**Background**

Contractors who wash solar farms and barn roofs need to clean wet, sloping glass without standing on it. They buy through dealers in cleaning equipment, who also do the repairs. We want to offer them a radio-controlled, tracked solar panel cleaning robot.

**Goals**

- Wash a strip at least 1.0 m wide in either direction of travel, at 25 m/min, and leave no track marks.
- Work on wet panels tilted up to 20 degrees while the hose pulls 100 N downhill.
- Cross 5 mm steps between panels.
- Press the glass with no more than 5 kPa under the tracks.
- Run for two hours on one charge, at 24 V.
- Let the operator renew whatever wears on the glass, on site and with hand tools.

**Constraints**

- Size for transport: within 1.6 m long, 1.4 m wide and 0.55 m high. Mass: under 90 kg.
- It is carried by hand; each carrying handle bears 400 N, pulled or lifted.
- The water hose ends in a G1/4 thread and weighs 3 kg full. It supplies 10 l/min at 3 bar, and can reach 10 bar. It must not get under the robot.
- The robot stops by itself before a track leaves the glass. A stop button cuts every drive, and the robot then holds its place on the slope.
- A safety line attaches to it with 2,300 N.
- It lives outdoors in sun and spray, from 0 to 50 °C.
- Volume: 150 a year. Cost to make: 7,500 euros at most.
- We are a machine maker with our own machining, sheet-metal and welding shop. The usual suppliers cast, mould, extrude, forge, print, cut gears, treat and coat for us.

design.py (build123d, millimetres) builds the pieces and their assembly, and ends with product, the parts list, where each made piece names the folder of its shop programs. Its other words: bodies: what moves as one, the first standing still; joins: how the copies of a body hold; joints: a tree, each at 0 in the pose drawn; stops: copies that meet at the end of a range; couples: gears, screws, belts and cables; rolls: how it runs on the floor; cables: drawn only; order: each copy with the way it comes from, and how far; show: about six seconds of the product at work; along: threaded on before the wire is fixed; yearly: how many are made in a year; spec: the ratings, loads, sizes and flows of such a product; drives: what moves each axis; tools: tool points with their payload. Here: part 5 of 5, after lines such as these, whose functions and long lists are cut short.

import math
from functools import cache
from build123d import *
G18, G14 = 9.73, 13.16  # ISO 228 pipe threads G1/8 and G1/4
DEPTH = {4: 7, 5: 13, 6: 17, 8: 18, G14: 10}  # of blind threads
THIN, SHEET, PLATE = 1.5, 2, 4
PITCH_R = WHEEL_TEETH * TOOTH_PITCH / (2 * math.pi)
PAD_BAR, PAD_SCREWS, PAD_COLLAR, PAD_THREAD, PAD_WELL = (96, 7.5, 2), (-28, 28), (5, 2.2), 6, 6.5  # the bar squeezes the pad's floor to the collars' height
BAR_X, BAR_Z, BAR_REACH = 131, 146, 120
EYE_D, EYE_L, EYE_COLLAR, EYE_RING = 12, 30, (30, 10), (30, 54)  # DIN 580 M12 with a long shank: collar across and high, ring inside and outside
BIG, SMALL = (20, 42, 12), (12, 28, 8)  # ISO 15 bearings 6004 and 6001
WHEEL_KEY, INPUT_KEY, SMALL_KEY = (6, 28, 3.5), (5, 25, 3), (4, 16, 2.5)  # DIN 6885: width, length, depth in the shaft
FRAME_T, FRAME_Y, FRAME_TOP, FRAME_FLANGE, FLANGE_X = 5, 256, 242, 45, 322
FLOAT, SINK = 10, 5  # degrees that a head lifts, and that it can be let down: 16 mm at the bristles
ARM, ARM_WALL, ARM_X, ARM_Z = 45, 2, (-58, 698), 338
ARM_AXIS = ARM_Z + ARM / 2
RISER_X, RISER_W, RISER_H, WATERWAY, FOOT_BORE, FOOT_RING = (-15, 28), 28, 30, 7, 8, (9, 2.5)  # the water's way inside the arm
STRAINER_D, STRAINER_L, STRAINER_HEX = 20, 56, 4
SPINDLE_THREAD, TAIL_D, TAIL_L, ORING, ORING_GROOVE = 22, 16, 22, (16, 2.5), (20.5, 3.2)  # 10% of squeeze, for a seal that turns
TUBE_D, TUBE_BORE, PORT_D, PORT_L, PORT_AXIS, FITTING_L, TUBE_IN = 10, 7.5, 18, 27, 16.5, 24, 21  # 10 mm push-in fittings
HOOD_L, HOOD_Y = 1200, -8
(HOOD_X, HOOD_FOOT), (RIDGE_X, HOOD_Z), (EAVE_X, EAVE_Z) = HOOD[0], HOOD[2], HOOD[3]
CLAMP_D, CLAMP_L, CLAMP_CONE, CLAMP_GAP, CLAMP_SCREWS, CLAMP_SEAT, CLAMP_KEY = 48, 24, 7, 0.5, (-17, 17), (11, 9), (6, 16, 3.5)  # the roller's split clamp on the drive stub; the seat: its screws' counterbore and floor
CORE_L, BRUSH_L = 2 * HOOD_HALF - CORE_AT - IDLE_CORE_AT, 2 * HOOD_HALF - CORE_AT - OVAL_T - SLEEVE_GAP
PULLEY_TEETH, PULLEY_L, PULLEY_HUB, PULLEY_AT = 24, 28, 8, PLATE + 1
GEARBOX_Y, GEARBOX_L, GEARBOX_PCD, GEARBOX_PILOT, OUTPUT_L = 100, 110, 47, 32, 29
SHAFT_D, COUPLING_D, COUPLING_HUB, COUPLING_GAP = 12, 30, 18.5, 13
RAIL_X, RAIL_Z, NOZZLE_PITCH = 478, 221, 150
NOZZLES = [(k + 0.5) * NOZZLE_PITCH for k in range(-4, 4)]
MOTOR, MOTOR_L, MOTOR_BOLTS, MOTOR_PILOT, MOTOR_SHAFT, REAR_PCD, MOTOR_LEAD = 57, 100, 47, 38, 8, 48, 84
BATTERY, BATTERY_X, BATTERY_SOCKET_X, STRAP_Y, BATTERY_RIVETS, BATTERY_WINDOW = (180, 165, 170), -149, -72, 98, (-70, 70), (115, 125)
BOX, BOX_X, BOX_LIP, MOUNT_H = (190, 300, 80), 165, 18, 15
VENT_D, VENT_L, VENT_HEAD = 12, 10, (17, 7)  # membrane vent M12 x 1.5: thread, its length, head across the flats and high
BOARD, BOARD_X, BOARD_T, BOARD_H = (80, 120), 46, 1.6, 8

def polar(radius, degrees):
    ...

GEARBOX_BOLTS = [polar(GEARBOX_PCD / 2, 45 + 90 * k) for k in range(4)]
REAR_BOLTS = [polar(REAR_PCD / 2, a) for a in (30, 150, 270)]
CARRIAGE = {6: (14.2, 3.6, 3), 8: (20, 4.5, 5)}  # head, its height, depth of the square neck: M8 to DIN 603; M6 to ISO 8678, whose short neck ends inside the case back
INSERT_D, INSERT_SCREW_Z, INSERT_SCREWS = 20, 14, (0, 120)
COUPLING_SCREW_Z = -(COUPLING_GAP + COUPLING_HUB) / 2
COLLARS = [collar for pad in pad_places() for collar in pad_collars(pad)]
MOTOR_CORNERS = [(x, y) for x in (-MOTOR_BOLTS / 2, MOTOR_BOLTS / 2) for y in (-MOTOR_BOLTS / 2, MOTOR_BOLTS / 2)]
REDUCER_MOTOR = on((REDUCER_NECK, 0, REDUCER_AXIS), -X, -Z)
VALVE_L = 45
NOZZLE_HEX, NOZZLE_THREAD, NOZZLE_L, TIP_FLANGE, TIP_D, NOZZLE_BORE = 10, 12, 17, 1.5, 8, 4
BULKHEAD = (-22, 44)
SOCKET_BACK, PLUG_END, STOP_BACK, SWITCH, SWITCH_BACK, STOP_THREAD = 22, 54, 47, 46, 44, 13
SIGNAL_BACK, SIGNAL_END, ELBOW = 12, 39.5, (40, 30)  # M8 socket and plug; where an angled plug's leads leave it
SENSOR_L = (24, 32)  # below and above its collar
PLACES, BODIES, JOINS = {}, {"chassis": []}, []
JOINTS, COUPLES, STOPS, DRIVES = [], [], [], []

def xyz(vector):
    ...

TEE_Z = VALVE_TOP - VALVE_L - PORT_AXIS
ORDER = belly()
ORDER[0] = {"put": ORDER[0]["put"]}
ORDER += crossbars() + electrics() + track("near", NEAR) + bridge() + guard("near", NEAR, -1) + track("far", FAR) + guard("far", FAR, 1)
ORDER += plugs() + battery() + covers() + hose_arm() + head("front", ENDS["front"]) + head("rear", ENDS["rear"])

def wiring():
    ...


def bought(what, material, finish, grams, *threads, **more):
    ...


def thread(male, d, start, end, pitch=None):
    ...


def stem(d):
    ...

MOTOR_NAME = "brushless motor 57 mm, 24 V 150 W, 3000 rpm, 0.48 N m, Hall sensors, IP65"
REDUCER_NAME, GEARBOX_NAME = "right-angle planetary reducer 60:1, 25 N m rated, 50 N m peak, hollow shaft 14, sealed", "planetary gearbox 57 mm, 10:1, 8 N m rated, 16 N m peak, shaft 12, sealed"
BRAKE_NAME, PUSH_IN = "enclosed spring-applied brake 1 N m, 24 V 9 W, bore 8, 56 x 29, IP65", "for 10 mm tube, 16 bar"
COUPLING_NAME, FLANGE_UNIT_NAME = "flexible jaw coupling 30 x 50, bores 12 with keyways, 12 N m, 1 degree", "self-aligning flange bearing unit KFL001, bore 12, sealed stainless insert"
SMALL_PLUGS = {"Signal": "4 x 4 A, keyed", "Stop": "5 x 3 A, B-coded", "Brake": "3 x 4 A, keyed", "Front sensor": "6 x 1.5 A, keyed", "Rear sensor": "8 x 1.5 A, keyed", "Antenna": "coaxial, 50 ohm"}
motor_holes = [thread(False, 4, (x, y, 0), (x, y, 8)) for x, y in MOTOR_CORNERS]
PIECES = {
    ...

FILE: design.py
    **{f"Bearing {number} {part}": bought(f"ball bearing {number}-2RS, {size[0]} x {size[1]} x {size[2]}, stainless, sealed on both sides", "stainless steel 420", "stainless steel", grams)
       for number, size, rings in ((6001, SMALL, (7, 15)), (6004, BIG, (23, 46))) for part, grams in zip(("inner", "outer"), rings)},
    **{f"Key {w}x{length}": bought(f"parallel key DIN 6885 A {w} x {w} x {length}", "stainless steel 316", "stainless steel", round(w * w * length / 130, 1)) for w, length, _ in (WHEEL_KEY, CLAMP_KEY, INPUT_KEY, SMALL_KEY)},
    "Nut M8": {"bought": "ISO4032 M8", "finish": "stainless steel"},
    **{f"Lock nut M{d}": {"bought": f"ISO10511 M{d}", "finish": "stainless steel"} for d in (4, 6)},
    "Lock nut M12": bought("self-locking nut DIN 985 M12, stainless A2", "stainless steel 304", "stainless steel", 18, thread(False, EYE_D, 0, 12, 1.75)),
    "Anchor eye": bought("eye bolt as DIN 580 M12, long shank 30, 340 kg, stainless A2", "stainless steel 304", "stainless steel", 170, thread(True, EYE_D, 0, -EYE_L, 1.75)),
    "Height screw": bought("cup head square neck bolt DIN 603 M8 x 50, fully threaded", "stainless steel 304", "stainless steel", 22.8, thread(True, 8, -CARRIAGE[8][2], -50)),
    "Carriage bolt M6x20": bought("cup head bolt with short square neck ISO 8678 M6 x 20", "stainless steel 304", "stainless steel", 6.9, thread(True, 6, -CARRIAGE[6][2], -20)),
    "Battery strap": bought("two-piece battery strap, 25 mm polyester webbing with cam buckle and eyelets", "PET", "black fabric", 45, flexible=True),
    "Spring washer M6": {"bought": "DIN137 M6", "finish": "stainless steel"},
    "Cable clip": bought("nylon P-clip 10 mm, 10 wide, M4, black", "PA6", "black plastic", 0.85, flexible=True),
    **{f"Washer M{d}": {"bought": f"ISO7089 M{d}", "finish": "stainless steel"} for d in (6, 12, 20)},
    **{f"Stud M4x{length}": {"bought": f"STUD M4x{length}"} for length in (6, 12)},
    **{f"{name} O-ring": {"bought": f"ORING {bore}x{cord}", "material": "rubber EPDM"} for name, (bore, cord) in (("Swivel", ORING), ("Riser", FOOT_RING))},
    "Lid standoff": {"bought": "STANDOFF M4x4"},
    "Board standoff": bought("closed-end clinch standoff M3, 8 long, barrel 4.2", "mild steel S235", "zinc steel", 0.72, thread(False, 3, BOARD_H, BOARD_H - 4)),  # without its sunk hexagon
    "Thumb screw": bought("knurled thumb screw DIN 653 M5 x 8", "stainless steel 303", "stainless steel", 11, thread(True, 5, 0, -8)),
    "Rivet 4x6": bought("blind rivet 4 x 6, dome, aluminium, grip 1 to 3", "aluminium AlMg3.5", "aluminium", 0.6, set=True),
    "Rivet 4x8": bought("blind rivet 4 x 8, dome, aluminium, grip 3 to 5", "aluminium AlMg3.5", "aluminium", 0.7, set=True),
    "Circlip": bought("bore circlip DIN 472 42 x 1.75, groove 44.5 x 1.85", "stainless spring steel 301", "stainless steel", 5.4, flexible=True),
    "Clevis pin": bought("clevis pin ISO 2341 B 12 x 24", "stainless steel 303", "blackened steel", 28),
    "R-clip": bought("R-clip 2.5 mm, for 9 to 13 mm pin, DIN11024, stainless A2", "stainless spring steel 301", "stainless steel", 4.1, flexible=True),
    "Pivot bush": bought("flanged polymer plain bearing bush 12 x 14 x 6", "acetal (POM)", "grey plastic", 0.6),
    "Lip seal": bought("rotary shaft seal 25 x 40 x 7, type A, nbr", "rubber NBR", "black rubber", 11.8),
    "Brush seal": bought("rotary shaft seal 25 x 42 x 7, type A, nbr", "rubber NBR", "black rubber", 13),
    "Flange bearing": bought(FLANGE_UNIT_NAME, "zinc", "zinc steel", 52),
    "Bearing insert": bought(FLANGE_UNIT_NAME, "stainless steel 420", "stainless steel", 18,
                             *[thread(False, 4, *[(*polar(d / 2, a), INSERT_SCREW_Z) for d in (SHAFT_D, INSERT_D)]) for a in INSERT_SCREWS]),
    "Coupling": bought(COUPLING_NAME, "aluminium 6061", "aluminium", 34, thread(False, 4, (7.8, 0, COUPLING_SCREW_Z), (COUPLING_D / 2, 0, COUPLING_SCREW_Z))),
    "Coupling spider": bought(COUPLING_NAME, "TPU", "black rubber", 4),
    "Track belt": bought("timing belt T10, 110 wide, endless, 1680 long, 168 teeth, polyurethane with steel cords, a notched guide rib 8 x 8 and 48 stainless M3 inserts", "TPU", "black rubber", 1040,
                         *[thread(False, 3, xyz(collar.position), xyz((collar * Pos(0, 0, -PAD_THREAD)).position)) for collar in COLLARS], flexible=True),
    "Brush belt": bought("timing belt HTD 5M, 15 wide, endless, 565 long, 113 teeth", "rubber CR", "black rubber", 29, flexible=True),
    "Pulley": bought("timing pulley HTD 5M, 24 teeth, 15 mm belt, bore 12, keyway", "aluminium 6061", "aluminium", 59, thread(False, 4, (7.8, 0, PULLEY_HUB / 2), (13.5, 0, PULLEY_HUB / 2))),
    "Bristle sleeve": bought(f"roller brush sleeve 150 x {BRUSH_L:g}, bore 32, polypropylene body, soft nylon bristles 0.3 thick", "PP", "#b4b4b6 plastic", 1240),  # its rows of bristles are drawn solid
    "Motor stator": bought(MOTOR_NAME, "aluminium 6061", "#3b3c3e paint", 880, *[thread(False, 3, (x, y, -MOTOR_L), (x, y, 9 - MOTOR_L)) for x, y in REAR_BOLTS]),
    "Motor rotor": bought(MOTOR_NAME, "steel C45", "steel", 270),
    "Brake body": bought(BRAKE_NAME, "mild steel S235", "zinc steel", 325),
    "Brake disc": bought(BRAKE_NAME, "steel C45", "black steel", 25),
    "Reducer case": bought(REDUCER_NAME, "aluminium A380", "aluminium", 950, *[thread(False, 4, *[xyz((REDUCER_MOTOR * Pos(x, y, z)).position) for z in (0, 8)]) for x, y in MOTOR_CORNERS]),
    "Reducer input": bought(REDUCER_NAME, "case-hardening steel 16MnCr5", "steel", 80),
    "Reducer output": bought(REDUCER_NAME, "case-hardening steel 16MnCr5", "steel", 250),
    "Gearbox case": bought(GEARBOX_NAME, "aluminium 6061", "aluminium", 650, *motor_holes, *[thread(False, 4, (x, y, GEARBOX_L), (x, y, GEARBOX_L - 10)) for x, y in GEARBOX_BOLTS]),
    "Gearbox input": bought(GEARBOX_NAME, "case-hardening steel 16MnCr5", "steel", 85),
    "Gearbox output": bought(GEARBOX_NAME, "case-hardening steel 16MnCr5", "steel", 200),
    "Rail tee": bought(f"push-in long branch tee G1/8 {PUSH_IN}", "brass", "nickel", 34, stem(G18)),
    "Rail elbow": bought(f"push-in long elbow G1/8 {PUSH_IN}", "brass", "nickel", 26, stem(G18)),
    "Feed tee": bought(f"push-in union tee {PUSH_IN}", "acetal (POM)", "black plastic", 16),
    "Valve tee": bought(f"push-in branch tee G1/4 {PUSH_IN}", "brass", "nickel", 40, stem(G14)),
    "Swivel elbow": bought(f"push-in elbow G1/4 {PUSH_IN}", "brass", "nickel", 32, stem(G14)),
    "Straight fitting": bought(f"push-in fitting G1/4, straight, {PUSH_IN}", "brass", "nickel", 28, stem(G14)),
    "Lance coupling": bought("self-closing quick coupling socket G1/4, 16 bar", "brass", "nickel", 130, stem(G14)),
    "Relief valve": bought("pressure relief valve G1/4, set to 10 bar", "brass", "nickel", 190, stem(G14)),
    "Solenoid valve": bought("pilot-operated solenoid water valve 2/2 G1/4, shut at rest, DN 7, Kv 1, 24 V 8 W, 10 bar, IP65", "brass", "brass", 230, stem(G14), thread(False, G14, VALVE_L, VALVE_L - 9)),
    "Nozzle": bought("spray nozzle body G1/8 female, for a flanged tip and cap M12 x 1", "brass", "brass", 11, thread(False, G18, 0, 9), thread(True, NOZZLE_THREAD, NOZZLE_HEX, NOZZLE_L, 1)),
    "Nozzle tip": bought("flanged flat fan spray tip, 110 degree fan aimed 45 degrees aside, 0.6 l/min at 3 bar", "brass", "brass", 4),
    "Nozzle cap": bought("retaining cap M12 x 1 for a flanged spray tip", "brass", "brass", 7, thread(False, NOZZLE_THREAD, 0, -7.5, 1)),
    "Strainer": bought("bulkhead strainer M20 x 1.5, G1/4 ports, 0.3 mm mesh, 16 bar", "brass", "nickel", 85, thread(True, STRAINER_D, 0, -30),
                       thread(False, G14, STRAINER_HEX, STRAINER_HEX - DEPTH[G14]), thread(False, G14, -STRAINER_L, DEPTH[G14] - STRAINER_L)),
    "Water coupling": bought(f"bulkhead quick coupling M16 x 1.5 {PUSH_IN}", "brass", "nickel", 70, thread(True, 16, 0, BULKHEAD[0])),
    "Motor socket": bought("panel socket IP68, 3 x 15 A and 5 signal pins, keyed", "PA6", "black plastic", 18, thread(True, 20, 0, -SOCKET_BACK), thread(True, 20, 3, 13)),
    "Charging socket": bought("panel socket IP68, 2 x 15 A, keyed, with potted leads", "PA6", "black plastic", 16, thread(True, 20, 0, -SOCKET_BACK), thread(True, 20, 3, 13)),
    "Socket cap": bought("sealing cap for an IP68 panel socket", "PA6", "black plastic", 4, thread(False, 20, 4, 13)),  # without its chain
    "Power socket": bought("panel socket IP68, 2 x 50 A, keyed", "PA6", "black plastic", 35, thread(True, 28, 0, -SOCKET_BACK), thread(True, 28, 3, 13)),
    "Power plug": bought("angled cable plug IP68, 2 x 50 A, keyed", "PA6", "black plastic", 55, thread(False, 28, 4, 13)),
    **{f"{kind} socket": bought(f"panel socket M8, {poles}, IP67", "PA6", "black plastic", 3, thread(True, 10, 0, -SIGNAL_BACK, 0.75), thread(False, 8, 3, -4, 1)) for kind, poles in SMALL_PLUGS.items()},
    **{f"{kind} plug": bought(f"cable plug M8, {poles}, IP67", "TPU", "black plastic", 6, thread(True, 8, 3, -3.5, 1)) for kind, poles in SMALL_PLUGS.items()},
    "Motor plug": bought("cable plug IP68, 3 x 15 A and 5 signal pins, keyed", "PA6", "black plastic", 28, thread(False, 20, 4, 13)),
    "Stop button": bought("emergency stop button 22 mm, one-piece, 40 mm head, twist release, 2 NC 5 A, IP65", "PA6", "red plastic", 45, thread(True, 22, 0, -STOP_THREAD)),
    "Panel nut": bought("panel nut M22 x 1.5", "PA6", "black plastic", 2, thread(False, 22, 0, 5)),
    "Main switch": bought("battery isolator switch 48 V 100 A, IP65", "PA6-GF30", "black plastic", 120, thread(True, 22, 0, -12)),
    "Switch knob": bought("knob and bezel nut for a battery isolator", "PA6", "red plastic", 18, thread(False, 22, 0, 11)),
    "Main fuse": bought("sealed fuse holder IP67 with MIDI fuse 32 V 40 A", "PA6", "black plastic", 35),
    "Charging fuse": bought("sealed fuse holder IP67 with blade fuse 32 V 15 A", "PA6", "black plastic", 30),
    "Logic fuse": bought("covered fuse holder with blade fuse 32 V 3 A", "PA6", "black plastic", 30),
    "Charging diode": bought("potted ideal diode module 40 V 15 A", "PA6", "black plastic", 30),
    "Lamp": bought("pilot lamp 12 mm, LED 24 V 20 mA, IP67", "PC", "#e0a020 plastic", 8, thread(True, 12, 0, -20)),
    "Antenna": bought("stub antenna 2.4 GHz, panel mount, IP67", "TPU", "black plastic", 14, thread(True, 12, 0, -14)),
    "Edge sensor": bought("ultrasonic distance sensor M18, 24 V 25 mA, 20 to 150 mm, NPN, IP67", "PBT-GF30", "black plastic", 30, thread(True, 18, 0, -SENSOR_L[0], 1)),
    "Sensor nut": bought("sensor nut M18 x 1", "PA6", "black plastic", 1, thread(False, 18, 0, 4, 1)),

    "Battery": bought("LiFePO4 battery pack 24 V 30 Ah, with 60 A protection board, thermistor and keyed socket, IP65", "ABS", "#24303c plastic", 6200, thread(True, 28, *[(BATTERY_SOCKET_X, 0, BATTERY[2] + z) for z in (3, 13)])),
    "Motor driver": bought("brushless motor driver module 24 V 15 A, Hall inputs, current limit", "aluminium 6063", "black anodised aluminium", 130),
    "Contactor": bought("contactor 24 V coil 2 W, 80 A", "PBT-GF30", "black plastic", 90),
    "Bus block": bought("fused distribution block 32 V 80 A, four ways with 15 A blade fuses, and a minus bar", "PA6", "grey plastic", 90),
    "Receiver": bought("radio receiver module 2.4 GHz, 5 V 50 mA, serial output", "ABS", "black plastic", 16),
    "Vent plug": bought("screw-in membrane vent M12 x 1.5, 2 l/min of air at 7 kPa, IP68", "PA6", "black plastic", 3, thread(True, VENT_D, 0, -VENT_L)),
    "Rubber mount": bought("rubber buffer type C 15 x 15, M4", "rubber NR", "black rubber", 6, thread(False, 4, 0, 5), thread(False, 4, MOUNT_H, MOUNT_H - 5)),
}


HOSE_AT = [ARM_X[1] + STRAINER_HEX, 0, ARM_AXIS]


def sweep_to(way, arm, front, rear):
    turn = round(math.degrees(way / PITCH_R))
    return {"move": {"roll": way, "near track": -turn, "far track": turn, "front brush": -6 * turn, "rear brush": -6 * turn, "hose arm": arm, "front head": front, "rear head": rear},
            "seconds": 1.5, "steady": True}


product = {
    "name": "Tracked solar panel cleaning robot",
    "yearly": 150,
    "pieces": PIECES,
    "bodies": BODIES,
    "joins": JOINS,
    "joints": JOINTS,
    "stops": STOPS,
    "couples": COUPLES,
    "drives": DRIVES,
    "tools": [{"on": "Arm-1", "at": HOSE_AT, "payload_kg": 3}],  # the supply hose, full of water
    # Rails: 24 V main, from the battery's plug through the 40 A fuse and the main switch to the box's power plug, 6 mm2. Behind the contactor, the bus block feeds four drivers, 8 A rated and 15 A peak each,
    # by a pair of 2.5 mm2 and a 15 A fuse each.
    # The capped charging socket reaches the battery through an ideal diode, which keeps its contacts dead, and a 15 A fuse, 2.5 mm2; the full pack stands at 29.2 V.
    # 24 V logic, 2 A, is taken before the contactor by 2.5 mm2 to a 3 A fuse beside it, and from there to the control board, which makes 5 V, 0.5 A for its controller and the receiver.
    # Every lead plugs into the box's lid. Each motor's lead holds three phases and its Hall wires, and ends on its own driver; those of a head's motor and sensors also pass a plug and socket in the end wall.
    # Each driver has a signal lead from the board.
    # Only plugs with the same pin-out are alike on the board: supply VH 2, brakes and contactor XH 2, sensors XH 3, drivers XH 4, valve and lamp PH 2, receiver PH 3, stop button PH 4.
    # The board switches the contactor, both brakes, the water valve and the lamp, and reads its own supply's voltage, to stop brushes and water at 24 V, four edge sensors and the receiver, whose coaxial lead runs to the antenna on the cover.
    # Leads to sensors, brakes, valve, lamp and stop button are sheathed, and hold all their cores.
    # The stop button lies in the supply of the contactor's and the brakes' coils: it cuts all four drives and sets the brakes.
    "cables": wiring(),
    "order": ORDER,
    "rolls": {"along": [1, 0, 0], "wheels": []},
    "show": [sweep_to(150, 60, 0, 0), sweep_to(300, 120, FLOAT, 0), sweep_to(450, 180, 0, FLOAT), sweep_to(600, 200, 0, 0)],
    # 320 W is the estimated mean while it cleans, but brushes at 4 N m, brakes, valve and contactor can take 377 W before the tracks draw anything. Each track's drive gives 250 N at 25 m/min. The brushes turn at 300 rpm; 16 nozzles pass 10 l/min at 3 bar.
    # Grip sets the slope: with 100 N of hose pull downhill and both heads floating it needs a friction of 0.36 on 10 degrees and 0.58 on 20, and wet glass gives 0.3 to 0.5.
    # So on every sloping or raised array the safety line is clipped to the uphill eye, which is rated for four times the robot's weight. A self-locking winch, still to be worked out, has to keep it pulling, with 262 N on 20 degrees. The side bars are handles only.
    "spec": {"grams": 68000, "volts": 24, "watts": 320, "run_hours": 2, "mates": [["Strainer-1", "G1/4"]],
             "loads": [{"on": "Arm-1", "newtons": 100, "way": [1, 0, -0.3], "at": HOSE_AT}, {"joint": "near track", "newton_metres": 20}, {"joint": "front brush", "newton_metres": 4},
                       {"on": "Anchor eye-1", "newtons": 2300, "way": [0, -1, 0]}, {"on": "Side bar-1", "newtons": 400, "way": [0, -1, 0]},
                       {"on": "Side bar-1", "newtons": 400, "way": [0, 0, 1], "at": [0, -FRAME_Y - BAR_REACH, BAR_Z]}, {"in": "Inlet post-1", "bar": 10}],
             "flows": [{"of": "water", "bar": 10, "in": [ARM_X[1], 0, ARM_AXIS], "out": [0, PORT_L - 4, TEE_Z], "bore": 5},
                       {"of": "water", "bar": 10, "in": [RAIL_X, HOOD_Y, RAIL_Z + 4 - PORT_L], "out": [HOOD_X + THIN + 14, HOOD_Y + NOZZLES[0], RAIL_Z], "bore": 3}]},
}
